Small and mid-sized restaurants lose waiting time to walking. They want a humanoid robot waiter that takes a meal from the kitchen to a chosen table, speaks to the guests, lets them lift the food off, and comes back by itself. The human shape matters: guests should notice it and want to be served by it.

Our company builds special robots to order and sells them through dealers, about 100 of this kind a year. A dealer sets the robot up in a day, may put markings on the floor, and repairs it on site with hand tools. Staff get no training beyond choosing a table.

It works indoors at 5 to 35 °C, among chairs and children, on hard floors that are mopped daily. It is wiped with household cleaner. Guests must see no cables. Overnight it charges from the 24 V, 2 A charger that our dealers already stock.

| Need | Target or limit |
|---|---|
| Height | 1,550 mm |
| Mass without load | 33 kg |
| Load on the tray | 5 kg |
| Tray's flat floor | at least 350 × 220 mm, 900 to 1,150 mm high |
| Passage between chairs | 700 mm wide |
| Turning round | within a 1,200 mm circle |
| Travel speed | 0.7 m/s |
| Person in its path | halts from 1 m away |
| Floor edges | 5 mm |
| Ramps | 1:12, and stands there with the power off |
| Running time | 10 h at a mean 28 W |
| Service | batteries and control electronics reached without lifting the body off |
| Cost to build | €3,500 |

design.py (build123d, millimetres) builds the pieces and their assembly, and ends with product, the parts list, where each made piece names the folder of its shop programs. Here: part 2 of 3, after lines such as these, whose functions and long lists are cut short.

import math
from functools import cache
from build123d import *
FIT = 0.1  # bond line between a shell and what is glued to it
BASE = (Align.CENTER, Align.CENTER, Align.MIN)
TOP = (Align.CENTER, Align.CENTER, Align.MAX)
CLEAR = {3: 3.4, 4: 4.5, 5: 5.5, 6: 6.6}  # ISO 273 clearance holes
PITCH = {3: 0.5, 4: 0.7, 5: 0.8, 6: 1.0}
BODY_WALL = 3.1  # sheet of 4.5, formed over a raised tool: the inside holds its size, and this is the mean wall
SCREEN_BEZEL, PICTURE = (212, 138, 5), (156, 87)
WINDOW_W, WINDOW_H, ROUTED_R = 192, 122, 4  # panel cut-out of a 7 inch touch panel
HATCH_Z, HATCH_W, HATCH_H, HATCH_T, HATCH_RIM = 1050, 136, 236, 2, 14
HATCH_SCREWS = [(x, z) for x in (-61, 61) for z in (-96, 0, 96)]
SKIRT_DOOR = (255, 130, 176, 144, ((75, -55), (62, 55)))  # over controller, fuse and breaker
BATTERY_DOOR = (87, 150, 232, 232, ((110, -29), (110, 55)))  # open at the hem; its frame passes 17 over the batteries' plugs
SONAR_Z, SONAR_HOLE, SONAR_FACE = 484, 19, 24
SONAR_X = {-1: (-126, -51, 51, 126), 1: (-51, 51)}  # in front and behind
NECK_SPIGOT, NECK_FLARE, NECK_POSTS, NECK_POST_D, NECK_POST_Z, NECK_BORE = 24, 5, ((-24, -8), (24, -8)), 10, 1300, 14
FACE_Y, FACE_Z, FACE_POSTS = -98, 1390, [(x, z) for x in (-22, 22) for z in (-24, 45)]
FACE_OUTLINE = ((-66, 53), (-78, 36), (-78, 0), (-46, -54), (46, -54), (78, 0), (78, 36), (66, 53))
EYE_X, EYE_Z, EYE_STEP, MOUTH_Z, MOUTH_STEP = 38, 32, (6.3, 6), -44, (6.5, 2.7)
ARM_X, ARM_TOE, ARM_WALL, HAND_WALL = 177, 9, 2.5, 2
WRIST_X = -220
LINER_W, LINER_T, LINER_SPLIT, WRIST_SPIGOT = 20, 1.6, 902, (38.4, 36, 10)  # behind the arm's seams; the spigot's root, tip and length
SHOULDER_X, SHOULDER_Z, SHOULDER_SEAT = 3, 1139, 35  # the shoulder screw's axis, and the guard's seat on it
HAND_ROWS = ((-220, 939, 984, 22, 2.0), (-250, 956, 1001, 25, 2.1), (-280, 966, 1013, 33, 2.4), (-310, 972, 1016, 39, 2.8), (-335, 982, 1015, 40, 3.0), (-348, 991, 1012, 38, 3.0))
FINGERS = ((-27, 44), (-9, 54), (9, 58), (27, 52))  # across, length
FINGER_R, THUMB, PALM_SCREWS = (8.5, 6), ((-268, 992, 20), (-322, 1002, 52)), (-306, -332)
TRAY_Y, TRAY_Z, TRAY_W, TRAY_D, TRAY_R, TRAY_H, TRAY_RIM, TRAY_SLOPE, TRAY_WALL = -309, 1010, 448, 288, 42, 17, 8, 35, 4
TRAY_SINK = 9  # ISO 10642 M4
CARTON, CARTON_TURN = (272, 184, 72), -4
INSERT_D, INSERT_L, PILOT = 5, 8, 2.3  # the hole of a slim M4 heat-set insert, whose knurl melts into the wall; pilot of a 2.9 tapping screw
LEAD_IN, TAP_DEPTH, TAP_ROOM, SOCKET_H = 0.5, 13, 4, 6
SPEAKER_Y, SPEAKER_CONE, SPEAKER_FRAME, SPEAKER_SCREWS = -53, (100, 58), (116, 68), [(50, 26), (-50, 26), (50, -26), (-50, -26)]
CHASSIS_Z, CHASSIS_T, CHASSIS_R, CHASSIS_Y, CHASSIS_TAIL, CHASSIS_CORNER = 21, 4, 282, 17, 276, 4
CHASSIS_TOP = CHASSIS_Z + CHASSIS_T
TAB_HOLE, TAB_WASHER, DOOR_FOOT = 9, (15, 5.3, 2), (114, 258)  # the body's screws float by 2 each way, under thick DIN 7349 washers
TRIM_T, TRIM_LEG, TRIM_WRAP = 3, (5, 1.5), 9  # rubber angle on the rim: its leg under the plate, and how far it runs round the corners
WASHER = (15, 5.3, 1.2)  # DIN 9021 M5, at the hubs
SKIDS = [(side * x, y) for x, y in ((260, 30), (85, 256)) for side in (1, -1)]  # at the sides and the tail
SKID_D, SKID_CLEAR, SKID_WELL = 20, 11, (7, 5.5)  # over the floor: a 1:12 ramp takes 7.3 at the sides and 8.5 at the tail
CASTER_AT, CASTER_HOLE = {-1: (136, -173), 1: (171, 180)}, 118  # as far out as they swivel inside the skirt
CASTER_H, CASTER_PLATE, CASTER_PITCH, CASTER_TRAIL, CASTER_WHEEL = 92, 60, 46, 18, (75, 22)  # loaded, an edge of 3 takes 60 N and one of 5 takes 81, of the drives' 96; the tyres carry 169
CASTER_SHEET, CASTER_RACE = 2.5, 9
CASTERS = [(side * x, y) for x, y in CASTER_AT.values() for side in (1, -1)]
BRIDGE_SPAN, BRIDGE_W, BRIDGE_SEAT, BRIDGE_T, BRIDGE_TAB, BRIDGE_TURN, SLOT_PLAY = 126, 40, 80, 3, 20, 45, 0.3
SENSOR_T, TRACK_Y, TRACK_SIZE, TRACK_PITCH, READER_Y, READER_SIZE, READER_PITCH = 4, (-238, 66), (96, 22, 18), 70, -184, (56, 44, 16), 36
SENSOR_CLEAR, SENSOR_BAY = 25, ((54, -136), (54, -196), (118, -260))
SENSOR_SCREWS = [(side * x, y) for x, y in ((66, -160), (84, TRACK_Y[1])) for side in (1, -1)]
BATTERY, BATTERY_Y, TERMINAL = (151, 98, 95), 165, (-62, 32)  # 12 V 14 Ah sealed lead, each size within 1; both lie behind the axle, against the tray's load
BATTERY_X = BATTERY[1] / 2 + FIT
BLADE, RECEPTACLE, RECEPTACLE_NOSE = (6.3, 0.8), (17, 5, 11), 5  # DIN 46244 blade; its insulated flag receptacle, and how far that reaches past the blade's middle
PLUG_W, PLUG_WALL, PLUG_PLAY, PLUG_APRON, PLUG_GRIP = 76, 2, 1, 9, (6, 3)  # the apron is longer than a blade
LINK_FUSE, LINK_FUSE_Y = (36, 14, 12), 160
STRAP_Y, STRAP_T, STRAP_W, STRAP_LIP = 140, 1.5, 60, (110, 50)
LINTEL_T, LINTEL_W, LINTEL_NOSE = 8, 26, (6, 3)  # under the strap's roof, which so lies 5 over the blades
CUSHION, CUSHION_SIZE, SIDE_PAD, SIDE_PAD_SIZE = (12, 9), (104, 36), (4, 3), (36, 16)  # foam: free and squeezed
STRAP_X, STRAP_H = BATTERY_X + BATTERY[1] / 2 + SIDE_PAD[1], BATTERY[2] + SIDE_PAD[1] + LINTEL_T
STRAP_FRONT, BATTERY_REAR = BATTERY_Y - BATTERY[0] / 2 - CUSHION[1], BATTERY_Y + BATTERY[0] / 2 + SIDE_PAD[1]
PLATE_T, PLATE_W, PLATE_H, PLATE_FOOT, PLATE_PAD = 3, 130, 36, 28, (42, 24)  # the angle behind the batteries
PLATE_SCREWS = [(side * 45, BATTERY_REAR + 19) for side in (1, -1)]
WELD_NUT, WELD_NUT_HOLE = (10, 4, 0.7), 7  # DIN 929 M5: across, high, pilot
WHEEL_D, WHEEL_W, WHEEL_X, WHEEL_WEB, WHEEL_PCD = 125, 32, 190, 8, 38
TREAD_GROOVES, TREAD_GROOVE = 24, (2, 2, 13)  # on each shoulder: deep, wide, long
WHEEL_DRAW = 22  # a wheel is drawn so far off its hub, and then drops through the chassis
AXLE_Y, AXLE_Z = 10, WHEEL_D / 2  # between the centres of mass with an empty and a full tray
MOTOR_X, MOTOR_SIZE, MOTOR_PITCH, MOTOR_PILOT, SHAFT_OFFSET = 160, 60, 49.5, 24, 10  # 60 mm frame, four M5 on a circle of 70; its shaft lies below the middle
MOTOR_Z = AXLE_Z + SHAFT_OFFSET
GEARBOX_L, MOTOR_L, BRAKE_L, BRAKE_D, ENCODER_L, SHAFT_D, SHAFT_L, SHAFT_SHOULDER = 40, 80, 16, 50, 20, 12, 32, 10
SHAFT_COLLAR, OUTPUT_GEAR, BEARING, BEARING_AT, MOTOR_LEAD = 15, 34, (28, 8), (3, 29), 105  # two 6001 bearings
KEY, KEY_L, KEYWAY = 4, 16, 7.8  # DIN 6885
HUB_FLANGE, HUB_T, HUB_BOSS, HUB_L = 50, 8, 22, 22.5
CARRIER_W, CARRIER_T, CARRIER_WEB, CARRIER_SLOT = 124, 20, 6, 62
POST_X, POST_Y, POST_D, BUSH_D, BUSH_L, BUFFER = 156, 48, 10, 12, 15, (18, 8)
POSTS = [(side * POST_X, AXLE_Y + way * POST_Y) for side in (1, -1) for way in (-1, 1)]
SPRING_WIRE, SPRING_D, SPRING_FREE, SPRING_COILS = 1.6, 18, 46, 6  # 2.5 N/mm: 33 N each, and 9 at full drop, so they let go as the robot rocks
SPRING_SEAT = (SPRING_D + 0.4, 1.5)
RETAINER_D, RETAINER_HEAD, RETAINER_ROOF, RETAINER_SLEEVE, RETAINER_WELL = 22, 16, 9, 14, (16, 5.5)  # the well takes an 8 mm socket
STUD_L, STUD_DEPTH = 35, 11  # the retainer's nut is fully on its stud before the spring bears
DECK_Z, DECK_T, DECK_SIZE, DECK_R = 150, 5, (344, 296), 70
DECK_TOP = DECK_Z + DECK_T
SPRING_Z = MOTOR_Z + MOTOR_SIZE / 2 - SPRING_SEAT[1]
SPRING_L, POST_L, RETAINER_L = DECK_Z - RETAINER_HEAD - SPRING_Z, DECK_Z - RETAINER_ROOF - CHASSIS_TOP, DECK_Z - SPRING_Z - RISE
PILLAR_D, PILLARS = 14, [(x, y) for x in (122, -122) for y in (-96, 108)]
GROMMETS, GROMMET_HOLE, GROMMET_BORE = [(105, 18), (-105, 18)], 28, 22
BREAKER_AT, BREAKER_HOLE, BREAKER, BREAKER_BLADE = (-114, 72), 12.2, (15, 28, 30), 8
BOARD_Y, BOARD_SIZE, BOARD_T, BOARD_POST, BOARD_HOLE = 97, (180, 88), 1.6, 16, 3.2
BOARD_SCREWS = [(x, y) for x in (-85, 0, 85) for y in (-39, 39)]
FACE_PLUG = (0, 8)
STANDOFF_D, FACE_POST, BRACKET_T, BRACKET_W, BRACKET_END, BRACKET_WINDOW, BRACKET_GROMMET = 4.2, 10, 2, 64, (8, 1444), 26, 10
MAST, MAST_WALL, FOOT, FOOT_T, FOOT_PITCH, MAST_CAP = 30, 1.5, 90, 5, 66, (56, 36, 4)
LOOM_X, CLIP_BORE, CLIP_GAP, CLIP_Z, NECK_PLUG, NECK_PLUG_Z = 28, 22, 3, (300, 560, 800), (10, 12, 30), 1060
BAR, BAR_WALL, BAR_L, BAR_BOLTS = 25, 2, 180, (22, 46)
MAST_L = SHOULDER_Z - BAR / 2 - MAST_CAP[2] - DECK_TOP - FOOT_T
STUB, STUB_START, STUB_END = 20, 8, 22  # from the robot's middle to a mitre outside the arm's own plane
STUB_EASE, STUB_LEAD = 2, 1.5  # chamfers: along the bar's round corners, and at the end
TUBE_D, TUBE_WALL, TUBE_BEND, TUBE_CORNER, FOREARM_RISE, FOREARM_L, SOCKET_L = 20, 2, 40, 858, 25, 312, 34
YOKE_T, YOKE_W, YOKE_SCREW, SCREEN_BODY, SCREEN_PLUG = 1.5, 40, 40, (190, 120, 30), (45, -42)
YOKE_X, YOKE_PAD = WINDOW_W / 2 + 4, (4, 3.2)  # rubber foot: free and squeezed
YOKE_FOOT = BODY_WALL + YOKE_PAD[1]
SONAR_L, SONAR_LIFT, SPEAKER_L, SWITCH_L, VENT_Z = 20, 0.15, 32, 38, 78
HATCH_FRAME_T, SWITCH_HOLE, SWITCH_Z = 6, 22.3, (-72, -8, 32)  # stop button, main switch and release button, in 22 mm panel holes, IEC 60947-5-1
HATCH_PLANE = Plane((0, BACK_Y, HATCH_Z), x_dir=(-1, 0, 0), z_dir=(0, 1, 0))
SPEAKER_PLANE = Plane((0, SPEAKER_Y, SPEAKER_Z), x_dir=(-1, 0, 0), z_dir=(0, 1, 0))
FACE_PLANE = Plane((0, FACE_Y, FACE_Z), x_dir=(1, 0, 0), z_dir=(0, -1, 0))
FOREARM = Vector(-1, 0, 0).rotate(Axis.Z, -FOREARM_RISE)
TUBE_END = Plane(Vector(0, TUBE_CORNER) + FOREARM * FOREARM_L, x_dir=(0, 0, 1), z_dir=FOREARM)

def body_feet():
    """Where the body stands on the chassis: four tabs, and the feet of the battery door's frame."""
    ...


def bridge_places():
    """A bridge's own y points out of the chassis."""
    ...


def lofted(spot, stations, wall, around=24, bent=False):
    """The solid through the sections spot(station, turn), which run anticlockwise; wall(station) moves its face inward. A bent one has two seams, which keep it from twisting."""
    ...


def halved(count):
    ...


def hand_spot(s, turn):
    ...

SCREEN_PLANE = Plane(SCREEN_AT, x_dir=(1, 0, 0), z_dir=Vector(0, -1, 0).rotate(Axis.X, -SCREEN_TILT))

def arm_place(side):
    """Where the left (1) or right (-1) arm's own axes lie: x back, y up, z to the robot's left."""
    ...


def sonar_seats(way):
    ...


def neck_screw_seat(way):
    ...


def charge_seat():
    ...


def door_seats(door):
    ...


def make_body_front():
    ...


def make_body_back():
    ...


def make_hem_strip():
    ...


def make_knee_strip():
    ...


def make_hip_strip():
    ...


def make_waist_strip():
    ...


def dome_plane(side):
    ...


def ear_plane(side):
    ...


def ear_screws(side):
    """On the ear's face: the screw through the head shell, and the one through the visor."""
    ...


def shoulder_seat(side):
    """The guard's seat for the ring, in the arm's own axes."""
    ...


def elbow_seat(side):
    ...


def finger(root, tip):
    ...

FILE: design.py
def hand(side):
    """Palm up under the tray; it slides onto the end of the arm support, and its spigot into the arm's shells."""
    stations = halved(len(HAND_ROWS))
    with BuildPart() as part:
        add(lofted(hand_spot, stations, lambda s: 0))
        knuckles = HAND_ROWS[-2][0]
        for across, length in FINGERS:
            finger((knuckles, TRAY_Z - FINGER_R[0] - 2, side * across), (knuckles - length, TRAY_Z - FINGER_R[1] - 0.5, side * across * 1.1))
        finger(*[(x, y, side * z) for x, y, z in THUMB])
        split(bisect_by=Plane((0, TRAY_Z, 0), z_dir=(0, -1, 0)))
        screws = [Plane((x, TRAY_Z, 0), z_dir=(0, 1, 0)) for x in PALM_SCREWS]
        with BuildPart(mode=Mode.SUBTRACT):  # hollow, with a web that carries the socket and the bosses
            add(lofted(hand_spot, [-0.2, *stations[1:-2]], lambda s: HAND_WALL))
            split(bisect_by=Plane((0, TRAY_Z - HAND_WALL, 0), z_dir=(0, -1, 0)))
            with Locations(TUBE_END.offset(-SOCKET_L)):
                Cylinder(TUBE_D / 2 + 3, SOCKET_L + 3, align=BASE, mode=Mode.SUBTRACT)
                Box(HAND_WALL, 200, 200, align=BASE, mode=Mode.SUBTRACT)
            with Locations(*screws):
                Cylinder(5.5, INSERT_L + 6, align=TOP, mode=Mode.SUBTRACT)
        _, low, high, half, _ = HAND_ROWS[0]
        wrist = Plane((WRIST_X, (low + high) / 2, 0), x_dir=(0, 1, 0), z_dir=(1, 0, 0))
        root, tip, length = WRIST_SPIGOT
        with BuildSketch(wrist):
            Circle(half - HAND_WALL / 2)
        extrude(amount=HAND_WALL + 1, dir=FOREARM)
        for d, step in ((root, 0), (tip, length)):
            with BuildSketch(Plane(Pos(FOREARM * -step) * wrist.location)):
                Circle(d / 2)
        loft()
        with BuildSketch(Plane(Pos(FOREARM * -length) * wrist.location)):
            Circle(tip / 2 - LINER_T)
        extrude(amount=length + HAND_WALL + 2, dir=FOREARM, mode=Mode.SUBTRACT)
        with Locations(TUBE_END):
            Cylinder(TUBE_D / 2 + FIT, SOCKET_L + 1, align=TOP, mode=Mode.SUBTRACT)
        with Locations(*screws):
            Cylinder(INSERT_D / 2, INSERT_L + 3, align=TOP, mode=Mode.SUBTRACT)
    return part.part


def make_left_hand():
    return hand(1)


def make_right_hand():
    return hand(-1)


@cache
def tray_form(wall):
    """The room over the tray's underside (wall 0) or over its face; the rim runs on past the trim line."""
    lean = math.radians(TRAY_SLOPE)
    inset = TRAY_RIM + (TRAY_H - TRAY_WALL) * math.tan(lean) + wall * (1 / math.cos(lean) - math.tan(lean))
    rim_z = TRAY_H - TRAY_WALL + wall
    with BuildPart() as form:
        with BuildSketch(Plane.XY.offset(wall)):
            RectangleRounded(TRAY_W - 2 * inset, TRAY_D - 2 * inset, TRAY_R - inset + 8)
        extrude(amount=rim_z - wall, taper=-TRAY_SLOPE)
        fillet(form.edges().group_by(Axis.Z)[0], 9 - wall)
        with Locations((0, 0, rim_z)):
            Box(TRAY_W + 60, TRAY_D + 60, 20, align=BASE)
        fillet(form.faces().filter_by(Plane.XY).sort_by(Axis.Z)[1].inner_wires()[0].edges(), 2 + wall)
    return form.part


def tray_screw_places():
    return [(arm_place(side) * Pos(x, TRAY_Z, 0)).position for side in (1, -1) for x in PALM_SCREWS]


def make_tray():
    with BuildPart() as part:
        with BuildSketch():
            RectangleRounded(TRAY_W, TRAY_D, TRAY_R)
        extrude(amount=TRAY_H + 5)
        add(tray_form(0), mode=Mode.INTERSECT)
        add(tray_form(TRAY_WALL), mode=Mode.SUBTRACT)
        with Locations(*[(at.X, at.Y - TRAY_Y, TRAY_WALL) for at in tray_screw_places()]):
            CounterSinkHole(CLEAR[4] / 2, TRAY_SINK / 2, counter_sink_angle=90)
    return part.part


# ---------------------------------------------------------------- chassis

def chassis_taps():
    """(place, thread) for the sensor plate, the skids and the battery plate."""
    return [*[(at, 3) for at in (*SENSOR_SCREWS, *SKIDS)], *[(at, 4) for at in PLATE_SCREWS]]


def chassis_blank():
    """Casters, wheels and floor sensors come out downward through their openings. The rim lies 10 and more behind the hem, with round corners."""
    slot = BRIDGE_T + SLOT_PLAY
    with BuildSketch() as blank:
        with Locations(Pos(0, CHASSIS_Y) * Rot(0, 0, 90)):
            Circle(CHASSIS_R)
        with Locations((0, CHASSIS_TAIL)):
            Rectangle(2 * CHASSIS_R, CHASSIS_R, align=(Align.CENTER, Align.MIN), mode=Mode.SUBTRACT)
        with Locations(*bridge_places()):
            SlotCenterPoint((0, CASTER_HOLE / 2), (0, 0), CASTER_HOLE, mode=Mode.SUBTRACT)
        bay = [*SENSOR_BAY, (SENSOR_BAY[-1][0], -CHASSIS_R)]
        Polygon(*bay[::-1], *[(-x, y) for x, y in bay], align=None, mode=Mode.SUBTRACT)
        fillet([corner for corner in vertices() if min(math.dist((corner.X, corner.Y), at) for at in CASTERS) > CASTER_HOLE / 2 + 1], CHASSIS_CORNER)
        with Locations(*bridge_places()), GridLocations(BRIDGE_SPAN + BRIDGE_T, 0, 2, 1):
            Rectangle(slot, BRIDGE_TAB + SLOT_PLAY, mode=Mode.SUBTRACT)
        with Locations((0, STRAP_Y)), GridLocations(2 * STRAP_X + BRIDGE_T, 0, 2, 1):
            Rectangle(slot, BRIDGE_TAB + SLOT_PLAY, mode=Mode.SUBTRACT)
        with Locations((0, AXLE_Y)), GridLocations(2 * WHEEL_X + WHEEL_DRAW, 0, 2, 1):
            RectangleRounded(WHEEL_W + WHEEL_DRAW + 10, WHEEL_D + 4, 6, mode=Mode.SUBTRACT)
        with Locations((0, TRACK_Y[1])):
            RectangleRounded(*[size + 2 * SENSOR_CLEAR for size in TRACK_SIZE[:2]], SENSOR_CLEAR, mode=Mode.SUBTRACT)
        with Locations(*POSTS):
            Circle(CLEAR[5] / 2, mode=Mode.SUBTRACT)
        with Locations(*body_feet()):
            Circle(TAB_HOLE / 2, mode=Mode.SUBTRACT)
        with Locations(*PILLARS):
            Circle(CLEAR[6] / 2, mode=Mode.SUBTRACT)
    return blank.sketch


def make_chassis():
    with BuildPart() as part:
        extrude(chassis_blank(), amount=CHASSIS_T)
        for at, thread in chassis_taps():
            with Locations((*at, CHASSIS_T)):
                Hole(thread / 2)
    return part.part


@cache
def rim_trims():
    """Lengths of rubber angle that cover the chassis's edge where a toe can reach it under the hem: nose, side and tail, the right one first."""
    leg, under = TRIM_LEG
    rim = Face(chassis_blank().face().outer_wire())
    with BuildPart() as part:
        with BuildSketch(Plane.XY.offset(-under)):
            offset(rim, TRIM_T)
            offset(rim, -leg, mode=Mode.SUBTRACT)
            with BuildSketch(mode=Mode.SUBTRACT):
                with Locations((0, CHASSIS_Y)):
                    Circle(CHASSIS_R - TRIM_WRAP)
                split(bisect_by=Plane.XZ.offset(TRIM_WRAP - CHASSIS_TAIL))
        extrude(amount=under + CHASSIS_T)
        extrude(rim, amount=CHASSIS_T, dir=(0, 0, 1), mode=Mode.SUBTRACT)
    return sorted(part.solids(), key=lambda trim: (round(trim.center().Y), trim.center().X))


def make_right_nose_trim():
    return rim_trims()[0]


def make_left_nose_trim():
    return rim_trims()[1]


def make_right_side_trim():
    return rim_trims()[2]


def make_left_side_trim():
    return rim_trims()[3]


def make_tail_trim():
    return rim_trims()[4]


def make_skid():
    """Catches the robot when it is shoved; z points to the floor. Its screw ends short of the chassis's upper face, over which the batteries slide."""
    high = CHASSIS_Z - SKID_CLEAR
    with BuildPart() as part:
        Cylinder(SKID_D / 2, high, align=BASE)
        chamfer(part.edges().sort_by(Axis.Z)[-1], 2)
        with Locations((0, 0, high)):
            CounterBoreHole(CLEAR[3] / 2, SKID_WELL[0] / 2, SKID_WELL[1])
    return part.part


def folded(path, t, width, plane=Plane.XZ):
    """A strip bent to the path of its middle, with an inside radius of one thickness."""
    with BuildPart() as strip:
        with BuildSketch(plane):
            with BuildLine():
                FilletPolyline(*path, radius=1.5 * t)
            trace(line_width=t)
        extrude(amount=width / 2, both=True)
    return strip.part


def bridge_holes():
    """The bridge stands askew, and its caster square to the robot."""
    return PolarLocations(CASTER_PITCH / math.sqrt(2), 4, 45 + BRIDGE_TURN)


def make_caster_bridge():
    x, top = (BRIDGE_SPAN + BRIDGE_T) / 2, CASTER_H + BRIDGE_T / 2
    with BuildPart() as part:
        add(folded([(-x, CHASSIS_TOP), (-x, top), (x, top), (x, CHASSIS_TOP)], BRIDGE_T, BRIDGE_W))
        with Locations((0, 0, CASTER_H)):
            Cylinder(BRIDGE_SEAT / 2, BRIDGE_T, align=BASE)
        with Locations((x, 0, CHASSIS_TOP), (-x, 0, CHASSIS_TOP)):
            Box(BRIDGE_T, BRIDGE_TAB, CHASSIS_T, align=TOP)
        with Locations((0, 0, CASTER_H + BRIDGE_T)), bridge_holes():
            Hole(WELD_NUT_HOLE / 2)
    return part.part


def make_caster_plate():
    with BuildPart() as part:
        with BuildSketch(Plane.XY.offset(CASTER_H)):
            RectangleRounded(CASTER_PLATE, CASTER_PLATE, 6)
            with GridLocations(CASTER_PITCH, CASTER_PITCH, 2, 2):
                Circle(CLEAR[5] / 2, mode=Mode.SUBTRACT)
        extrude(amount=-CASTER_SHEET)
        with Locations((0, 0, CASTER_H)):
            Cylinder(19, CASTER_RACE, align=TOP)  # ball race
            Cylinder(5, CASTER_RACE + 6, align=TOP)  # king pin
        with Locations((0, 0, CASTER_H - CASTER_RACE - 4.1)):
            Cylinder(8, 2.5, align=TOP)
    return part.part


def make_caster_fork():
    top, axle, gap = CASTER_H - CASTER_RACE - 0.03, CASTER_WHEEL[0] / 2, CASTER_WHEEL[1] / 2 + 1.2
    with BuildPart() as part:
        with BuildSketch(Plane.YZ):
            Polygon((-14, top - 1), (14, top - 1), (CASTER_TRAIL + 8, axle + 2), (CASTER_TRAIL + 4, axle - 7), (CASTER_TRAIL - 6, axle - 7), (-14, top - 12), align=None)
        extrude(amount=gap + CASTER_SHEET, both=True)
        Box(2 * gap, 100, 2 * top, mode=Mode.SUBTRACT)
        with Locations((0, 0, top)):
            Cylinder(20, 4, align=TOP)
            Cylinder(5.03, 4, align=TOP, mode=Mode.SUBTRACT)
        with Locations((0, CASTER_TRAIL, axle)):
            Cylinder(3, 2 * gap + 8, rotation=(0, 90, 0))
    return part.part


def make_caster_wheel():
    with BuildPart() as part:
        Cylinder(CASTER_WHEEL[0] / 2, CASTER_WHEEL[1])
        fillet(part.edges().filter_by(GeomType.CIRCLE), 4)
        Cylinder(7, CASTER_WHEEL[1] + 2)
        Hole(3.03)
    return part.part


def floor_sensor_screws():
    return [(side * pitch / 2, y) for pitch, y in ((TRACK_PITCH, TRACK_Y[0]), (READER_PITCH, READER_Y), (TRACK_PITCH, TRACK_Y[1])) for side in (1, -1)]


def make_sensor_plate():
    """Non-magnetic; hangs under the chassis and holds both track sensors and the card reader clear of its steel."""
    nose, tail = TRACK_Y
    with BuildPart() as part:
        with BuildSketch():
            with Locations((0, (nose + tail) / 2)):
                Rectangle(READER_SIZE[0] + 12, tail - nose)
            for x, y in ((TRACK_SIZE[0] / 2 - 4, nose), *SENSOR_SCREWS[::2]):
                with Locations((0, y)):
                    Rectangle(2 * x + 16, TRACK_SIZE[1] + 8)
            fillet(vertices(), 4)
            with Locations(*SENSOR_SCREWS, *floor_sensor_screws()):
                Circle(CLEAR[3] / 2, mode=Mode.SUBTRACT)
        extrude(amount=SENSOR_T)
    return part.part


def floor_sensor(size, pitch):
    with BuildPart() as part:
        Box(*size, align=BASE)
        fillet(part.edges().filter_by(Axis.Z), 3)
        with Locations((0, 0, size[2])):
            Box(12, 7, SOCKET_H, align=BASE)
        with Locations((pitch / 2, 0), (-pitch / 2, 0)):
            Cylinder(1.5, 8, align=BASE, mode=Mode.SUBTRACT)
    return part.part


def make_battery():
    with BuildPart() as part:
        Box(*BATTERY, align=BASE)
        fillet(part.edges().filter_by(Axis.Z), 4)
        fillet(part.edges().group_by(Axis.Z)[-1], 2)
        with Locations(*[(TERMINAL[0], way * TERMINAL[1], BATTERY[2]) for way in (1, -1)]):
            Box(*BLADE, SOCKET_H, align=BASE)
    return part.part


def make_receptacle():
    with BuildPart() as part:
        with Locations((RECEPTACLE[0] / 2 - RECEPTACLE_NOSE, 0)):
            Box(*RECEPTACLE, align=BASE)
        Box(*BLADE, SOCKET_H + 1, align=BASE, mode=Mode.SUBTRACT)
        chamfer(part.faces().sort_by(Axis.Z)[0].inner_wires()[0].edges(), LEAD_IN)
    return part.part


def make_battery_plug():
    """Holds both receptacles of a battery. Its apron hangs over the battery's end; turned round, it stands on the lid and keeps them off the blades."""
    (long, wide, high), (ledge, thick) = RECEPTACLE, PLUG_GRIP
    front, nose, top = long - RECEPTACLE_NOSE, -RECEPTACLE_NOSE - PLUG_WALL, high + PLUG_WALL
    inner = -BATTERY[0] / 2 - TERMINAL[0] - PLUG_PLAY
    outer = inner - thick
    with BuildPart() as part:
        with BuildSketch(Plane.XZ):
            Polygon((front, 0), (front, top), (nose, top), (outer, thick), (outer, thick - PLUG_APRON), (outer - ledge, thick - PLUG_APRON), (outer - ledge, -PLUG_APRON),
                    (inner - PLUG_PLAY, -PLUG_APRON), (inner, PLUG_PLAY - PLUG_APRON), (inner, 0), align=None)
        extrude(amount=PLUG_W / 2, both=True)
        with Locations((front - long / 2, 0)):
            Box(long - PLUG_WALL, 2 * (TERMINAL[1] - wide), high, align=BASE, mode=Mode.SUBTRACT)
            with GridLocations(0, 2 * TERMINAL[1], 1, 2):
                Box(long + 2 * FIT, wide + 2 * FIT, high + FIT, align=BASE, mode=Mode.SUBTRACT)
    return part.part


def make_battery_lintel():
    """Covers the rear edge of the strap's roof, and hooks behind it. The blades of a battery that is put in the wrong way round stop against it."""
    reach, rise = LINTEL_NOSE
    with BuildPart() as part:
        with BuildSketch(Plane.YZ):
            Polygon((-LINTEL_W, -LINTEL_T), (reach, -LINTEL_T), (reach, rise), (0, rise), (0, 0), (-LINTEL_W, 0), align=None)
            chamfer(vertices().group_by(Axis.X)[-1], LEAD_IN)
        extrude(amount=STRAP_X - STRAP_T - LEAD_IN, both=True)
    return part.part


def make_battery_strap():
    """A tunnel over both batteries, which slide into it from behind until they meet the cushion on its lip."""
    t, (wide, deep) = STRAP_T, STRAP_LIP
    x, y, top = STRAP_X + t / 2, STRAP_FRONT - STRAP_Y - t / 2, STRAP_H + t / 2
    with BuildPart() as part:
        add(folded([(-x, 0), (-x, top), (x, top), (x, 0)], t, STRAP_W))
        add(folded([(y, top - deep), (y, top), (0, top)], t, wide, Plane.YZ))
        with Locations((x, 0), (-x, 0)):
            Box(t, BRIDGE_TAB, CHASSIS_T, align=TOP)
    return part.part


def make_battery_plate():
    """An angle behind the batteries, which presses them against the cushion."""
    t = PLATE_T
    y = BATTERY_REAR + t / 2
    with BuildPart() as part:
        add(folded([(y, PLATE_H), (y, t / 2), (BATTERY_REAR + PLATE_FOOT, t / 2)], t, PLATE_W, Plane.YZ))
        with Locations(*[(*at, t) for at in PLATE_SCREWS]):
            Hole(CLEAR[4] / 2)
    return part.part


def make_battery_cushion():
    with BuildPart() as part:
        with BuildSketch():
            RectangleRounded(*CUSHION_SIZE, 4)
        extrude(amount=CUSHION[0])
    return part.part


def make_battery_pad():
    with BuildPart() as part:
        with BuildSketch():
            RectangleRounded(*SIDE_PAD_SIZE, 3)
        extrude(amount=SIDE_PAD[0])
    return part.part


# ---------------------------------------------------------------- wheel units

def make_gearmotor():
    """Gearbox and motor; z = 0 is the mounting face."""
    with BuildPart() as part:
        with BuildSketch():
            RectangleRounded(MOTOR_SIZE, MOTOR_SIZE, 4)
        extrude(amount=-GEARBOX_L)
        with Locations((0, 0, -GEARBOX_L)):
            Cylinder(MOTOR_SIZE / 2 - 1, MOTOR_L, align=TOP)
        with Locations((-MOTOR_SIZE / 2, 0, -MOTOR_LEAD)):
            Box(2 * SOCKET_H, 10, 9)  # socket of the motor's lead
        with GridLocations(MOTOR_PITCH, MOTOR_PITCH, 2, 2):
            Cylinder(2.5, 12, align=TOP, mode=Mode.SUBTRACT)
        with Locations((SHAFT_OFFSET, 0)):
            Cylinder(MOTOR_PILOT / 2, 3, align=BASE)
            Cylinder(SHAFT_COLLAR / 2 + 0.1, 6, mode=Mode.SUBTRACT)
            with Locations((0, 0, -BEARING_AT[0])):
                Cylinder(BEARING[0] / 2, BEARING_AT[1] + BEARING[1] - BEARING_AT[0], align=TOP, mode=Mode.SUBTRACT)
            with Locations((0, 0, -BEARING_AT[0] - BEARING[1])):
                Cylinder(OUTPUT_GEAR / 2 + 1, BEARING_AT[1] - BEARING_AT[0] - BEARING[1], align=TOP, mode=Mode.SUBTRACT)
    return part.part


def make_output_bearing():
    with BuildPart() as part:
        Cylinder(BEARING[0] / 2, BEARING[1], align=TOP)
        Hole(SHAFT_D / 2 + 0.02)
        chamfer(part.edges().filter_by(GeomType.CIRCLE), 0.3)
    return part.part


def key_seat():
    """The plane under the key, in the output shaft's axes."""
    return Plane((SHAFT_D / 2 - 2.5, 0, (SHAFT_SHOULDER + SHAFT_L) / 2), x_dir=(0, 0, 1), z_dir=(1, 0, 0))


def make_output_shaft():
    with BuildPart() as part:
        with BuildSketch(Plane.XZ):
            r, collar, gear = SHAFT_D / 2, SHAFT_COLLAR / 2, OUTPUT_GEAR / 2
            front, back, tail = -BEARING_AT[0] - BEARING[1] - 0.05, -BEARING_AT[1] + 0.05, -BEARING_AT[1] - BEARING[1] + 0.5
            Polygon((0, tail), (r, tail), (r, back), (collar, back), (collar, back + 1), (gear, back + 1), (gear, front - 1), (collar, front - 1), (collar, front), (r, front), (r, -2.5), (collar, -2.5),
                    (collar, SHAFT_SHOULDER), (r, SHAFT_SHOULDER), (r, SHAFT_L - 0.5), (r - 0.5, SHAFT_L), (0, SHAFT_L), align=None)
        revolve(axis=Axis.Z)
        with BuildSketch(key_seat()):
            SlotOverall(KEY_L, KEY)
        extrude(amount=KEY, mode=Mode.SUBTRACT)
        with Locations((0, 0, SHAFT_L)):
            Hole(2.5, 14)
    return part.part


def make_key():
    with BuildPart() as part:
        with BuildSketch():
            SlotOverall(KEY_L, KEY)
        extrude(amount=KEY)
    return part.part


def make_brake():
    """On the motor's tail: springs set it, and 24 V frees it."""
    with BuildPart() as part:
        Cylinder(BRAKE_D / 2, BRAKE_L, align=TOP)
        with Locations((-BRAKE_D / 2, 0, -BRAKE_L / 2)):
            Box(2 * SOCKET_H, 8, 6)
    return part.part


def make_encoder():
    with BuildPart() as part:
        Cylinder(22, ENCODER_L, align=TOP)
        fillet(part.edges().sort_by(Axis.Z)[0], 2)
        with Locations((-22, 0, -ENCODER_L / 2)):
            Box(2 * SOCKET_H, 12, 7)
    return part.part


def make_motor_carrier():
    """z = 0 is the motor's face; the posts run along x."""
    with BuildPart() as part:
        with Locations((0, 0, CARRIER_WEB)):
            Box(MOTOR_SIZE, CARRIER_W, CARRIER_T, align=TOP)
        Box(MOTOR_SIZE, CARRIER_SLOT, CARRIER_T, align=TOP, mode=Mode.SUBTRACT)
        with Locations((0, 0, CARRIER_WEB)), GridLocations(MOTOR_PITCH, MOTOR_PITCH, 2, 2):
            Hole(CLEAR[5] / 2)
        below, above = ([Plane((end * MOTOR_SIZE / 2, way * POST_Y, POST_X - MOTOR_X), z_dir=(end, 0, 0)) for way in (1, -1)] for end in (1, -1))
        with Locations(*above):
            Cylinder(SPRING_SEAT[0] / 2, SPRING_SEAT[1], align=TOP, mode=Mode.SUBTRACT)
        with Locations(*below, *[mouth.offset(-SPRING_SEAT[1]) for mouth in above]):
            CounterSinkHole(BUSH_D / 2, BUSH_D / 2 + LEAD_IN, counter_sink_angle=90)
        with Locations(Plane((SHAFT_OFFSET, 0, 0), z_dir=(0, 0, -1))):
            CounterSinkHole(MOTOR_PILOT / 2 + 0.05, MOTOR_PILOT / 2 + 0.05 + LEAD_IN, counter_sink_angle=90)
    return part.part


def make_hub():
    with BuildPart() as part:
        Cylinder(HUB_FLANGE / 2, HUB_T, align=BASE)
        Cylinder(HUB_BOSS / 2 - 0.05, HUB_L, align=BASE)
        Hole(SHAFT_D / 2 + 0.01)
        rounds = part.edges().filter_by(GeomType.CIRCLE).group_by(Axis.Z)
        chamfer([*rounds[0], *rounds[-1], rounds[1].sort_by(SortBy.RADIUS)[-1]], LEAD_IN)
        Box(KEYWAY, KEY + 0.02, HUB_L, align=(Align.MIN, Align.CENTER, Align.MIN), mode=Mode.SUBTRACT)
        with Locations((0, 0, HUB_T)), PolarLocations(WHEEL_PCD / 2, 4, 45):
            Hole(2.5)
    return part.part


def make_wheel():
    """z = 0 is the face on the hub's flange."""
    middle, r = WHEEL_X - MOTOR_X - SHAFT_SHOULDER - HUB_T, WHEEL_D / 2
    near, far = middle - WHEEL_W / 2, middle + WHEEL_W / 2
    with BuildPart() as part:
        with BuildSketch(Plane.XZ):
            Polygon((HUB_BOSS / 2, 0), (r - 18, 0), (r - 16, near), (r, near), (r, far), (r - 16, far), (r - 18, WHEEL_WEB), (HUB_BOSS / 2, WHEEL_WEB), align=None)
            fillet(vertices().group_by(Axis.X)[-1], 5)
        revolve(axis=Axis.Z)
        deep, wide, long = TREAD_GROOVE
        for shoulder, turn in ((near, 90), (far, -90)):  # staggered, to drain a mopped floor
            with Locations((0, 0, shoulder)), PolarLocations(r, TREAD_GROOVES, turn / TREAD_GROOVES):
                Box(2 * deep, wide, 2 * long, mode=Mode.SUBTRACT)
        with Locations((0, 0, WHEEL_WEB)), PolarLocations(WHEEL_PCD / 2, 4, 45):
            Hole(CLEAR[5] / 2)
    return part.part


def ring(outer, bore, length):
    with BuildPart() as part:
        Cylinder(outer / 2, length, align=BASE)
        Hole(bore / 2)
    return part.part


def tapped_rod(d, length, thread, depth):
    with BuildPart() as part:
        Cylinder(d / 2, length, align=BASE)
        chamfer(part.edges().filter_by(GeomType.CIRCLE), LEAD_IN)
        with Locations(Plane.XY.offset(length), Plane((0, 0, 0), z_dir=(0, 0, -1))):
            Cylinder(thread / 2, depth, align=TOP, mode=Mode.SUBTRACT)
            Cylinder((thread - PITCH[thread]) / 2, depth + TAP_ROOM, align=TOP, mode=Mode.SUBTRACT)
    return part.part


def make_post():
    return tapped_rod(POST_D, POST_L, 5, TAP_DEPTH)


def make_post_stud():
    with BuildPart() as part:
        Cylinder(2.5, STUD_L, align=TOP)
        chamfer(part.edges().filter_by(GeomType.CIRCLE), LEAD_IN)
        socket(2.5, 0, 3)
    return part.part


def make_pillar():
    return tapped_rod(PILLAR_D, DECK_Z - CHASSIS_TOP, 6, TAP_DEPTH + 3)


def make_buffer():
    return ring(BUFFER[0], POST_D + 0.2, BUFFER[1])


def make_spring():
    return ring(SPRING_D, SPRING_D - 2 * SPRING_WIRE, SPRING_L)


def make_spring_retainer():
    """Caps a post and guides its spring; the sleeve's end stops the carrier. The nut in its well holds the spring, with or without the deck."""
    with BuildPart() as part:
        Cylinder(RETAINER_SLEEVE / 2, RETAINER_L, align=BASE)
        with Locations((0, 0, RETAINER_L)):
            Cylinder(RETAINER_D / 2, RETAINER_HEAD, align=TOP)
            CounterBoreHole(CLEAR[5] / 2, RETAINER_WELL[0] / 2, RETAINER_WELL[1])
        Cylinder(POST_D / 2 + 0.05, RETAINER_L - RETAINER_ROOF, align=BASE, mode=Mode.SUBTRACT)
        rounds = part.edges().filter_by(GeomType.CIRCLE).group_by(Axis.Z)
        chamfer([*rounds[0], rounds[-1].sort_by(SortBy.RADIUS)[-1]], 0.4)
    return part.part


# ---------------------------------------------------------------- deck, mast and arm supports

def standoff_places():
    return [(x, BOARD_Y + y) for x, y in BOARD_SCREWS]

def deck_blank():
    with BuildSketch() as blank:
        RectangleRounded(*DECK_SIZE, DECK_R)
        with Locations(*POSTS):
            Circle(CLEAR[5] / 2, mode=Mode.SUBTRACT)
        with Locations(*PILLARS, *GridLocations(FOOT_PITCH, FOOT_PITCH, 2, 2).local_locations):
            Circle(CLEAR[6] / 2, mode=Mode.SUBTRACT)
        with Locations(*GROMMETS):
            Circle(GROMMET_HOLE / 2, mode=Mode.SUBTRACT)
        with Locations(BREAKER_AT):
            Circle(BREAKER_HOLE / 2, mode=Mode.SUBTRACT)
    return blank.sketch


def make_deck():
    with BuildPart() as part:
        extrude(deck_blank(), amount=DECK_T)
        with Locations(*[(*at, DECK_T) for at in standoff_places()]):
            Hole(STANDOFF_D / 2)
    return part.part


def make_controller():
    with BuildPart() as part:
        with BuildSketch():
            RectangleRounded(*BOARD_SIZE, 3)
            with Locations(*BOARD_SCREWS):
                Circle(BOARD_HOLE / 2, mode=Mode.SUBTRACT)
        extrude(amount=BOARD_T)
    return part.part


def make_face_board():
    with BuildPart() as part:
        with BuildSketch():
            Polygon(*FACE_OUTLINE, align=None)
            with Locations(*FACE_POSTS):
                Circle(BOARD_HOLE / 2, mode=Mode.SUBTRACT)
        extrude(amount=BOARD_T)
    return part.part


def face_dots():
    """The lamps on the face board: right eye, left eye, smile."""
    eyes = [[(side * EYE_X + (k - 3.5) * EYE_STEP[0], EYE_Z - (abs(k - 3.5) - 0.5) * EYE_STEP[1]) for k in range(8)] for side in (-1, 1)]
    return [*eyes, [(k * MOUTH_STEP[0], MOUTH_Z + abs(k) * MOUTH_STEP[1]) for k in range(-3, 4)]]


def make_face_bracket():
    t = BRACKET_T
    y, z = FACE_Y + FACE_POST - t / 2, NECK_POST_Z + t / 2
    with BuildPart() as part:
        add(folded([(BRACKET_END[0], z), (y, z), (y, BRACKET_END[1])], t, BRACKET_W, Plane.YZ))
        with Locations(*[(*at, z) for at in NECK_POSTS]):
            Cylinder(CLEAR[3] / 2, t, mode=Mode.SUBTRACT)
        with Locations((0, NECK_POSTS[0][1], z)):
            Cylinder(NECK_BORE / 2, t, mode=Mode.SUBTRACT)
        with BuildSketch(FACE_PLANE):
            with Locations(*FACE_POSTS):
                Circle(STANDOFF_D / 2)
            with Locations(FACE_PLUG):
                Circle(BRACKET_WINDOW / 2)
        extrude(amount=-FACE_POST, mode=Mode.SUBTRACT)
    return part.part


def make_mast_foot():
    with BuildPart() as part:
        with BuildSketch():
            RectangleRounded(FOOT, FOOT, 8)
            Circle(MAST / 3, mode=Mode.SUBTRACT)  # vents the mast
            with GridLocations(FOOT_PITCH, FOOT_PITCH, 2, 2):
                Circle(CLEAR[6] / 2, mode=Mode.SUBTRACT)
        extrude(amount=FOOT_T)
    return part.part


def hollow_section(size, wall):
    """EN 10219 square tube: its corners have a radius of two walls outside and one inside."""
    with BuildSketch() as section:
        RectangleRounded(size, size, 2 * wall)
        RectangleRounded(size - 2 * wall, size - 2 * wall, wall, mode=Mode.SUBTRACT)
    return section.sketch


def make_mast():
    with BuildPart() as part:
        extrude(hollow_section(MAST, MAST_WALL), amount=MAST_L)
    return part.part


def make_mast_cap():
    """Welded all round the mast's mouth and along both sides of the bar, it leads the tray's moment into the mast's front and rear walls."""
    with BuildPart() as part:
        with BuildSketch():
            RectangleRounded(*MAST_CAP[:2], 4)
        extrude(amount=MAST_CAP[2])
    return part.part


def make_shoulder_bar():
    """The tube's weld bead lies in its front wall, which the stubs clear by 1."""
    with BuildPart() as part:
        with BuildSketch(Plane.YZ):
            add(hollow_section(BAR, BAR_WALL))
        extrude(amount=BAR_L / 2, both=True)
        with Locations(*[Plane((side * x, BAR / 2, 0), z_dir=(0, 1, 0)) for side in (1, -1) for x in BAR_BOLTS]):
            Hole(CLEAR[6] / 2, 2 * BAR_WALL)
    return part.part


def stub_end():
    """The mitred end of the shoulder stub, square to the shoulder screw."""
    at = arm_place(1) * shoulder_seat(1).offset(STUB_END - SHOULDER_SEAT).location
    return Plane(Pos(0, 0, -SHOULDER_Z) * at)


def make_shoulder_stub():
    """Plugs into the shoulder bar; two screws draw it against the bar's rear wall."""
    with BuildPart() as part:
        with Locations((STUB_START, 0)):
            Box(2 * ARM_X, STUB, STUB, align=(Align.MIN, Align.CENTER, Align.CENTER))
        chamfer(part.faces().sort_by(Axis.X)[0].edges(), STUB_LEAD)
        split(bisect_by=stub_end(), keep=Keep.BOTTOM)
        for turn in (0, 180):
            with BuildSketch(Plane.XY.rotated((turn, 0, 0)).offset(STUB / 2)):
                with GridLocations(0, STUB + 2, 1, 2):
                    SlotCenterPoint((BAR_L / 4, 0), (BAR_L / 2 + STUB_EASE, 0), 2 * STUB_EASE + 2)
            extrude(amount=-STUB_EASE - 0.5, taper=45, mode=Mode.SUBTRACT)
        with Locations(*[Plane((x, STUB / 2, 0), z_dir=(0, 1, 0)) for x in BAR_BOLTS]):
            Hole(3)
        with Locations(stub_end()):
            Cylinder(2.5, TAP_DEPTH, align=TOP, mode=Mode.SUBTRACT)
            Cylinder((5 - PITCH[5]) / 2, TAP_DEPTH + TAP_ROOM, align=TOP, mode=Mode.SUBTRACT)
    return part.part


def make_arm_tube():
    with BuildPart() as part:
        top = (0, SHOULDER_Z - STUB / 2, 0)
        with BuildLine() as path:
            FilletPolyline(top, (0, TUBE_CORNER, 0), TUBE_END.origin, radius=TUBE_BEND)
        with BuildSketch(Plane(top, z_dir=(0, -1, 0))):
            Circle(TUBE_D / 2)
            Circle(TUBE_D / 2 - TUBE_WALL, mode=Mode.SUBTRACT)
        sweep(path=path.wire())
    return part.part


def make_screen_yoke():
    """Draws the screen against the pad, on rubber feet that take up the formed wall's scatter; in the screen's own axes."""
    x, z = YOKE_X, -SCREEN_BODY[2] - YOKE_T / 2
    with BuildPart() as part:
        add(folded([(-x, -YOKE_FOOT), (-x, z), (x, z), (x, -YOKE_FOOT)], YOKE_T, YOKE_W))
        with Locations((YOKE_SCREW, 0, z), (-YOKE_SCREW, 0, z)):
            Cylinder(CLEAR[4] / 2, YOKE_T, mode=Mode.SUBTRACT)
    return part.part


def make_hatch():
    with BuildPart() as part:
        with BuildSketch():
            RectangleRounded(HATCH_W, HATCH_H, HATCH_RIM)
            with Locations(*HATCH_SCREWS):
                Circle(CLEAR[4] / 2, mode=Mode.SUBTRACT)
            with Locations(*[(0, z) for z in SWITCH_Z]):
                Circle(SWITCH_HOLE / 2, mode=Mode.SUBTRACT)
            with Locations((0, VENT_Z)), GridLocations(0, 10, 1, 5):
                SlotOverall(70, 4, mode=Mode.SUBTRACT)
        extrude(amount=HATCH_T)
    return part.part


def hatch_frame_blank():
    with BuildSketch() as blank:
        RectangleRounded(HATCH_W, HATCH_H, HATCH_RIM)
        RectangleRounded(HATCH_W - 2 * HATCH_RIM, HATCH_H - 2 * HATCH_RIM, 2 * ROUTED_R, mode=Mode.SUBTRACT)
    return blank.sketch


def make_hatch_frame():
    with BuildPart() as part:
        extrude(hatch_frame_blank(), amount=HATCH_FRAME_T)
        with Locations(*[(*at, HATCH_FRAME_T) for at in HATCH_SCREWS]):
            Hole(2)
    return part.part


# ---------------------------------------------------------------- bought parts

def make_screen():
    with BuildPart() as part:
        with BuildSketch():
            RectangleRounded(*SCREEN_BEZEL[:2], 7)
        extrude(amount=SCREEN_BEZEL[2])
        fillet(part.edges().group_by(Axis.Z)[-1], 2)
        with BuildSketch():
            RectangleRounded(*SCREEN_BODY[:2], ROUTED_R)
        extrude(amount=-SCREEN_BODY[2])
        with Locations((*SCREEN_PLUG, -SCREEN_BODY[2])):
            Box(18, 7, SOCKET_H, align=TOP)
        with Locations((0, 0, SCREEN_BEZEL[2])):
            Box(*PICTURE, 2, align=TOP, mode=Mode.SUBTRACT)
        with Locations(*[(way * YOKE_SCREW, 0, -SCREEN_BODY[2]) for way in (1, -1)]):
            Cylinder(2, 9, align=BASE, mode=Mode.SUBTRACT)
    return part.part


def make_yoke_foot():
    with BuildPart() as part:
        with Locations((0, 0, YOKE_PAD[0])):
            Box(YOKE_T + 4.5, YOKE_W, YOKE_PAD[0] + 6, align=TOP)
        Box(YOKE_T, YOKE_W, 6, align=TOP, mode=Mode.SUBTRACT)
    return part.part


def block(*size):
    with BuildPart() as part:
        Box(*size, align=BASE)
    return part.part


def make_carton():
    with BuildPart() as part:
        Box(*CARTON, align=BASE)
        with Locations((0, 0, 2)):
            Box(*[size - 4 for size in CARTON], align=BASE, mode=Mode.SUBTRACT)
        long, wide, high = CARTON
        with Locations(*[(side * (long / 2 - 4), 0, high) for side in (1, -1)]):  # the lid's seams, on top and down the flap
            Box(1.5, wide, 1, align=TOP, mode=Mode.SUBTRACT)
        with Locations(*[(side * long / 2, 4 - wide / 2, 0) for side in (1, -1)]):
            Box(2, 1.5, high, align=BASE, mode=Mode.SUBTRACT)
    return part.part


def plug_socket(z):
    """A keyed socket, sunk into a unit's tail."""
    with Locations((0, 0, z)):
        Box(11, 6, SOCKET_H, align=BASE, mode=Mode.SUBTRACT)
        with Locations((0, 3)):
            Box(3, 3, SOCKET_H, align=BASE, mode=Mode.SUBTRACT)


def make_sonar():
    with BuildPart() as part:
        with BuildSketch(Plane.XZ):
            r, catch = SONAR_HOLE / 2 - FIT, -BODY_WALL - 0.8
            Polygon((0, 1.5), (SONAR_FACE / 2 - 1, 1.5), (SONAR_FACE / 2, 0.6), (SONAR_FACE / 2, 0), (r, 0), (r, catch), (r + 0.5, catch), (r - 1, catch - 5), (r - 1, -SONAR_L), (0, -SONAR_L), align=None)
        revolve(axis=Axis.Z)
        plug_socket(-SONAR_L)
    return part.part


def make_speaker():
    with BuildPart() as part:
        with BuildSketch():
            RectangleRounded(*SPEAKER_FRAME, 8)
            with Locations(*SPEAKER_SCREWS):
                Circle(CLEAR[3] / 2, mode=Mode.SUBTRACT)
        extrude(amount=2)
        for wall, mode in ((0, Mode.ADD), (2, Mode.SUBTRACT)):  # basket and cone
            with BuildSketch(Plane.XY.offset(2 - wall)):
                Ellipse(SPEAKER_CONE[0] / 2 - wall, SPEAKER_CONE[1] / 2 - wall)
            with BuildSketch(Plane.XY.offset(SPEAKER_L - 12 - 2 * wall)):
                Circle(20 - 4 * wall)
            loft(mode=mode)
        with Locations((0, 0, SPEAKER_L)):
            Cylinder(22, 12, align=TOP)
        with Locations((-22, 0, SPEAKER_L - 6)):
            Box(2 * SOCKET_H, 9, 7)  # socket of its lead
    return part.part


def panel_switch(head, height):
    """A 22 mm switch: z = 0 is the panel's face."""
    with BuildPart() as part:
        Cylinder(14.5, 4, align=BASE)
        Cylinder(8, height - 5, align=BASE)
        with Locations((0, 0, height)):
            Cylinder(head / 2, min(height - 4, 9), align=TOP)
        fillet(part.edges().sort_by(Axis.Z)[-1], min(height - 5, 6))
        Cylinder(11, 14, align=TOP)
        Cylinder(9.5, SWITCH_L, align=TOP)
        plug_socket(-SWITCH_L)
    return part.part


def make_breaker():
    """z = 0 is the panel's underside."""
    with BuildPart() as part:
        Box(*BREAKER, align=TOP)
        Cylinder(6, 13, align=BASE)
        Cylinder(3.5, 19, align=BASE)
        with Locations(*[(0, way * BREAKER_BLADE, -BREAKER[2]) for way in (1, -1)]):
            Box(*BLADE, SOCKET_H, align=TOP)
    return part.part


def make_jack():
    with BuildPart() as part:
        Cylinder(5, 2, align=BASE)
        Cylinder(4, 8, align=TOP)
        Cylinder(3.25, 13, align=TOP)
        with Locations((0, 0, 2)):
            Hole(2.8, 10)
    return part.part


def rubber_grommet(hole, clear, t):
    with BuildPart() as part:
        with BuildSketch(Plane.XZ):
            r, bore = hole / 2, clear / 2
            Polygon((bore, -3), (r - 0.5, -3), (r + 0.8, 0), (r, 0), (r, t), (r + 2, t), (r + 2, t + 2), (bore, t + 2), align=None)
        revolve(axis=Axis.Z)
    return part.part


def make_loom_clip():
    with BuildPart() as part:
        with BuildSketch():
            Circle(CLIP_BORE / 2 + 1.5)
            with Locations((MAST / 2 - LOOM_X, 0)):
                Rectangle(3, 24, align=(Align.MIN, Align.CENTER))
            Circle(CLIP_BORE / 2, mode=Mode.SUBTRACT)
            Rectangle(CLIP_BORE, CLIP_GAP, align=(Align.MIN, Align.CENTER), mode=Mode.SUBTRACT)  # the leads snap in here
        extrude(amount=6, both=True)
    return part.part


def socket(across, top, depth):
    with BuildSketch(Plane.XY.offset(top)) as hexagon:
        RegularPolygon(across / 2, 6, major_radius=False)
    extrude(hexagon.sketch, amount=-depth, mode=Mode.SUBTRACT)


def cap_screw(d, length):
    head, key = {3: (5.5, 2.5), 4: (7, 3), 5: (8.5, 4), 6: (10, 5)}[d]
    with BuildPart() as part:
        Cylinder(head / 2, d, align=BASE)
        Cylinder(d / 2, length, align=TOP)
        chamfer([part.edges().sort_by(Axis.Z)[k] for k in (0, -1)], 0.1 * d)
        socket(key, d, 0.55 * d)
    return part.part


def button_screw(d, length):
    head, key = {3: (5.7, 2), 4: (7.6, 2.5), 5: (9.5, 3), 6: (10.5, 4)}[d]
    with BuildPart() as part:
        with BuildSketch(Plane.XZ):
            with BuildLine():
                dome = RadiusArc((head / 2, 0.08 * d), (0.65 * key, 0.55 * d), -0.8 * head)
                Polyline(dome @ 1, (0, 0.55 * d), (0, -length), (0.4 * d, -length), (d / 2, 0.1 * d - length), (d / 2, 0), (head / 2, 0), dome @ 0)
            make_face()
        revolve(axis=Axis.Z)
        socket(key, 0.55 * d, 0.35 * d)
    return part.part


def countersunk_screw(d, length):
    with BuildPart() as part:
        Cylinder(d / 2, length, align=TOP)
        Cone(d / 2, 1.12 * d, 0.62 * d, align=TOP)
        socket(2.5, 0, 1.8)
    return part.part


def tapping_screw(d, length):
    with BuildPart() as part:
        with BuildSketch(Plane.XZ):
            Polygon((0, -length), (0.3, -length), (d / 2, 0.8 * d - length), (d / 2, 0), (0.95 * d, 0), (0.95 * d, 1.4), (1.8, 2.4), (0, 2.4), align=None)
        revolve(axis=Axis.Z)
        with Locations((0, 0, 2.4)):
            Box(3, 0.7, 1.4, align=TOP, mode=Mode.SUBTRACT)
            Box(0.7, 3, 1.4, align=TOP, mode=Mode.SUBTRACT)
    return part.part


def nut(d, across, height, collar=0):
    with BuildPart() as part:
        with BuildSketch():
            RegularPolygon(across / 2, 6, major_radius=False)
        extrude(amount=height)
        Cylinder(0.45 * across, height + collar, align=BASE)
        Hole(d / 2)
    return part.part


def make_weld_nut():
    across, height, pilot = WELD_NUT
    with BuildPart() as part:
        add(nut(5, across, height))
        Cylinder(WELD_NUT_HOLE / 2 - FIT, pilot, align=TOP)
        Hole(2.5)
    return part.part


def make_insert():
    with BuildPart() as part:
        Cylinder(INSERT_D / 2, INSERT_L, align=TOP)
        Hole(2)
    return part.part


# ---------------------------------------------------------------- places

SIDES = (1, -1)
FLIP = Rot(180, 0, 0)


def axle(side, x=0):
    """On the left (1) or right (-1) axle, x outside the motor's face: z points outward and x down."""
    return Pos(0, AXLE_Y) * Rot(0, 0, 90 - 90 * side) * Pos(MOTOR_X + x, 0, AXLE_Z) * Rot(0, 90, 0)


def gearbox(side, x=0):
    """The same, in the middle of the motor."""
    return Pos(0, 0, SHAFT_OFFSET) * axle(side, x)


def grid(pitch):
    return [Pos(x * pitch / 2, y * pitch / 2) for x in SIDES for y in SIDES]


def through(place, x=0, y=0, z=0):
    """A point given in a place's own axes."""
    return tuple((place * Pos(x, y, z)).position)


def heading(place, x=0, y=0, z=1):
    """A direction given in a place's own axes."""
    return tuple(Vector(through(place, x, y, z)) - place.position)


if __name__ == "__main__":
    hatch, screen, face, speaker = (plane.location for plane in (HATCH_PLANE, SCREEN_PLANE, FACE_PLANE, SPEAKER_PLANE))
    left, right, jack = arm_place(1), arm_place(-1), charge_seat().location
    sonars = [seat.offset(SONAR_LIFT).location for way in SONAR_X for seat in sonar_seats(way)]
    shoulders = [arm_place(side) * shoulder_seat(side).location for side in SIDES]
    elbows = [arm_place(side) * elbow_seat(side).offset(FIT).location for side in SIDES]
    ears, domes = [ear_plane(side).location for side in SIDES], [dome_plane(side).location for side in SIDES]
    necks = [neck_screw_seat(way).location for way in (-1, 1)]
    ear_seats = [place for side in SIDES for place in ear_screws(side)]
    feet, floor = body_feet(), Pos(0, 0, CHASSIS_Z - SENSOR_T)
    batteries = [Pos(side * BATTERY_X, BATTERY_Y, CHASSIS_TOP) * Rot(0, 0, -90) for side in SIDES]
    caster_holes, doors = [Pos(*at) * hole for at in CASTERS for hole in grid(CASTER_PITCH)], [seat.location for door in (SKIRT_DOOR, BATTERY_DOOR) for seat in door_seats(door)]
    battery_plugs = [place * Pos(TERMINAL[0], 0, BATTERY[2]) for place in batteries]
    roof = CHASSIS_TOP + STRAP_H
    lintel, link_fuse = Pos(0, STRAP_Y + STRAP_W / 2, roof), Pos(0, LINK_FUSE_Y, roof + STRAP_T)
    pads = [*[Pos(side * STRAP_X, STRAP_Y, roof - STRAP_H / 2) * Rot(0, -side * 90, 0) for side in SIDES], *[lintel * Pos(side * BATTERY_X, -LINTEL_W / 2, -LINTEL_T) * FLIP for side in SIDES],
            *[Pos(side * PLATE_PAD[0], BATTERY_REAR, CHASSIS_TOP + PLATE_PAD[1]) * Rot(90, 0, 0) for side in SIDES]]
    seams, neck_plug = [Rot(0, 0, 90 - 90 * side) for side in SIDES], Pos((MAST + NECK_PLUG[0]) / 2, 0, NECK_PLUG_Z)
    board, breaker = Pos(0, BOARD_Y, DECK_Z + BOARD_POST), Pos(*BREAKER_AT, DECK_Z)
    switches = [hatch * Pos(0, z, HATCH_T) for z in SWITCH_Z]
    bar, stubs = Pos(0, STUB / 2 + BAR_WALL - BAR / 2, SHOULDER_Z), [Pos(0, 0, SHOULDER_Z) * Rot(0, 90 - 90 * side, 0) for side in SIDES]

    def copies(piece, places):
        return [place * piece for place in places]

    assembly = Compound(children=[
        Pos(0, 0, CHASSIS_Z) * make_chassis(),  # Chassis-1
        *copies(make_caster_bridge(), bridge_places()),  # Caster bridge
        *copies(make_caster_plate(), [Pos(*at) for at in CASTERS]),  # Caster plate
        *copies(make_caster_fork(), [Pos(*at) for at in CASTERS]),  # Caster fork
        *copies(make_caster_wheel(), [Pos(x, y + CASTER_TRAIL, CASTER_WHEEL[0] / 2) * Rot(0, 90, 0) for x, y in CASTERS]),  # Caster wheel
        *copies(make_weld_nut(), [hole * Pos(0, 0, CASTER_H + BRIDGE_T) for hole in caster_holes]),  # Weld nut
        *copies(cap_screw(5, 12), [hole * Pos(0, 0, CASTER_H - CASTER_SHEET) * FLIP for hole in caster_holes]),  # Caster screw
        Pos(0, 0, CHASSIS_Z) * make_left_nose_trim(),  # Left nose trim-1
        Pos(0, 0, CHASSIS_Z) * make_right_nose_trim(),  # Right nose trim-1
        Pos(0, 0, CHASSIS_Z) * make_left_side_trim(),  # Left side trim-1
        Pos(0, 0, CHASSIS_Z) * make_right_side_trim(),  # Right side trim-1
        Pos(0, 0, CHASSIS_Z) * make_tail_trim(),  # Tail trim-1
        *copies(make_skid(), [Pos(*at, CHASSIS_Z) * FLIP for at in SKIDS]),  # Skid
        *copies(button_screw(3, 8), [Pos(*at, SKID_CLEAR + SKID_WELL[1]) * FLIP for at in SKIDS]),  # Skid screw
        floor * make_sensor_plate(),  # Sensor plate-1
        *copies(floor_sensor(TRACK_SIZE, TRACK_PITCH), [Pos(0, y, CHASSIS_Z) for y in TRACK_Y]),  # Track sensor
        Pos(0, READER_Y, CHASSIS_Z) * floor_sensor(READER_SIZE, READER_PITCH),  # Card reader-1
        *copies(button_screw(3, 10), [floor * Pos(*at) * FLIP for at in floor_sensor_screws()]),  # Sensor screw
        *copies(button_screw(3, 8), [floor * Pos(*at) * FLIP for at in SENSOR_SCREWS]),  # Sensor plate screw
        *copies(make_post(), [Pos(*at, CHASSIS_TOP) for at in POSTS]),  # Post
        *copies(button_screw(5, 12), [Pos(*at, CHASSIS_Z) * FLIP for at in POSTS]),  # Post screw
        *copies(make_buffer(), [Pos(*at, CHASSIS_TOP) for at in POSTS]),  # Buffer
        *copies(make_motor_carrier(), [gearbox(side) for side in SIDES]),  # Motor carrier
        *copies(ring(BUSH_D + 0.04, POST_D + 0.06, BUSH_L), [Pos(*at, z) for at in POSTS for z in (MOTOR_Z - MOTOR_SIZE / 2 + LEAD_IN, SPRING_Z - BUSH_L - LEAD_IN)]),  # Bush
        *copies(make_gearmotor(), [gearbox(side) for side in SIDES]),  # Gearmotor
        *copies(make_output_bearing(), [axle(side, -x) for side in SIDES for x in BEARING_AT]),  # Output bearing
        *copies(make_output_shaft(), [axle(side) for side in SIDES]),  # Output shaft
        *copies(make_brake(), [gearbox(side, -GEARBOX_L - MOTOR_L) for side in SIDES]),  # Brake
        *copies(make_encoder(), [gearbox(side, -GEARBOX_L - MOTOR_L - BRAKE_L) for side in SIDES]),  # Encoder
        *copies(button_screw(5, 16), [gearbox(side, CARRIER_WEB) * hole for side in SIDES for hole in grid(MOTOR_PITCH)]),  # Motor screw
        *copies(make_key(), [axle(side) * key_seat().location for side in SIDES]),  # Key
        *copies(make_hub(), [axle(side, SHAFT_SHOULDER) for side in SIDES]),  # Hub
        *copies(ring(*WASHER), [axle(side, SHAFT_SHOULDER + HUB_L) for side in SIDES]),  # Hub washer
        *copies(cap_screw(5, 12), [axle(side, SHAFT_SHOULDER + HUB_L + WASHER[2]) for side in SIDES]),  # Hub screw
        *copies(make_wheel(), [axle(side, SHAFT_SHOULDER + HUB_T) for side in SIDES]),  # Wheel
        *copies(cap_screw(5, 16), [axle(side, SHAFT_SHOULDER + HUB_T + WHEEL_WEB) * hole for side in SIDES for hole in grid(WHEEL_PCD / math.sqrt(2))]),  # Wheel screw
        *copies(make_spring(), [Pos(*at, SPRING_Z) for at in POSTS]),  # Spring
        *copies(make_spring_retainer(), [Pos(*at, DECK_Z - RETAINER_L) for at in POSTS]),  # Spring retainer
        *copies(make_post_stud(), [Pos(*at, CHASSIS_TOP + POST_L - STUD_DEPTH + STUD_L) for at in POSTS]),  # Post stud
        *copies(nut(5, 8, 4.7), [Pos(*at, DECK_Z - RETAINER_WELL[1]) for at in POSTS]),  # Retainer nut
        *copies(make_battery(), batteries),  # Battery
        *copies(make_battery_plug(), battery_plugs),  # Battery plug
        *copies(make_receptacle(), [place * Pos(0, way * TERMINAL[1]) for place in battery_plugs for way in SIDES]),  # Receptacle
        link_fuse * block(*LINK_FUSE),  # Link fuse-1
        lintel * make_battery_lintel(),  # Battery lintel-1
        Pos(0, STRAP_FRONT, roof - (STRAP_LIP[1] + LINTEL_T) / 2) * Rot(-90, 0, 0) * make_battery_cushion(),  # Battery cushion-1
        *copies(make_battery_pad(), pads),  # Battery pad
        Pos(0, STRAP_Y, CHASSIS_TOP) * make_battery_strap(),  # Battery strap-1
        Pos(0, 0, CHASSIS_TOP) * make_battery_plate(),  # Battery plate-1
        *copies(cap_screw(4, 8), [Pos(*at, CHASSIS_TOP + PLATE_T) for at in PLATE_SCREWS]),  # Battery plate screw
        *copies(make_pillar(), [Pos(*at, CHASSIS_TOP) for at in PILLARS]),  # Pillar
        *copies(button_screw(6, 16), [*[Pos(*at, CHASSIS_Z) * FLIP for at in PILLARS], *[Pos(*at, DECK_TOP) for at in PILLARS]]),  # Pillar screw
        Pos(0, 0, DECK_Z) * make_deck(),  # Deck-1
        *copies(nut(5, 8, 4.7), [Pos(*at, DECK_TOP) for at in POSTS]),  # Deck nut
        *copies(rubber_grommet(GROMMET_HOLE, GROMMET_BORE, DECK_T), [Pos(*at, DECK_Z) for at in GROMMETS]),  # Grommet
        breaker * make_breaker(),  # Breaker-1
        breaker * Pos(0, 0, DECK_T) * nut(12, 18, 6),  # Breaker nut-1
        *copies(ring(STANDOFF_D, 3, BOARD_POST), [Pos(*at, DECK_Z) for at in standoff_places()]),  # Deck standoff
        board * make_controller(),  # Controller-1
        *copies(cap_screw(3, 6), [*[board * Pos(*at, BOARD_T) for at in BOARD_SCREWS], *[face * Pos(*at, BOARD_T) for at in FACE_POSTS]]),  # Board screw
        Pos(0, 0, DECK_TOP) * make_mast_foot(),  # Mast foot-1
        Pos(0, 0, DECK_TOP + FOOT_T) * make_mast(),  # Mast-1
        Pos(0, 0, DECK_TOP + FOOT_T + MAST_L) * make_mast_cap(),  # Mast cap-1
        bar * make_shoulder_bar(),  # Shoulder bar-1
        *copies(cap_screw(6, 20), [Pos(0, 0, DECK_TOP + FOOT_T) * hole for hole in grid(FOOT_PITCH)]),  # Mast screw
        *copies(nut(6, 10, 5.2, 1.8), [Pos(0, 0, DECK_Z) * hole * FLIP for hole in grid(FOOT_PITCH)]),  # Mast nut
        *copies(make_loom_clip(), [Pos(LOOM_X, 0, z) for z in CLIP_Z]),  # Loom clip
        neck_plug * block(*NECK_PLUG),  # Neck plug-1
        make_body_front(),  # Body front-1
        make_body_back(),  # Body back-1
        *copies(make_hem_strip(), seams),  # Hem strip
        *copies(make_knee_strip(), seams),  # Knee strip
        *copies(make_hip_strip(), seams),  # Hip strip
        *copies(make_waist_strip(), seams),  # Waist strip
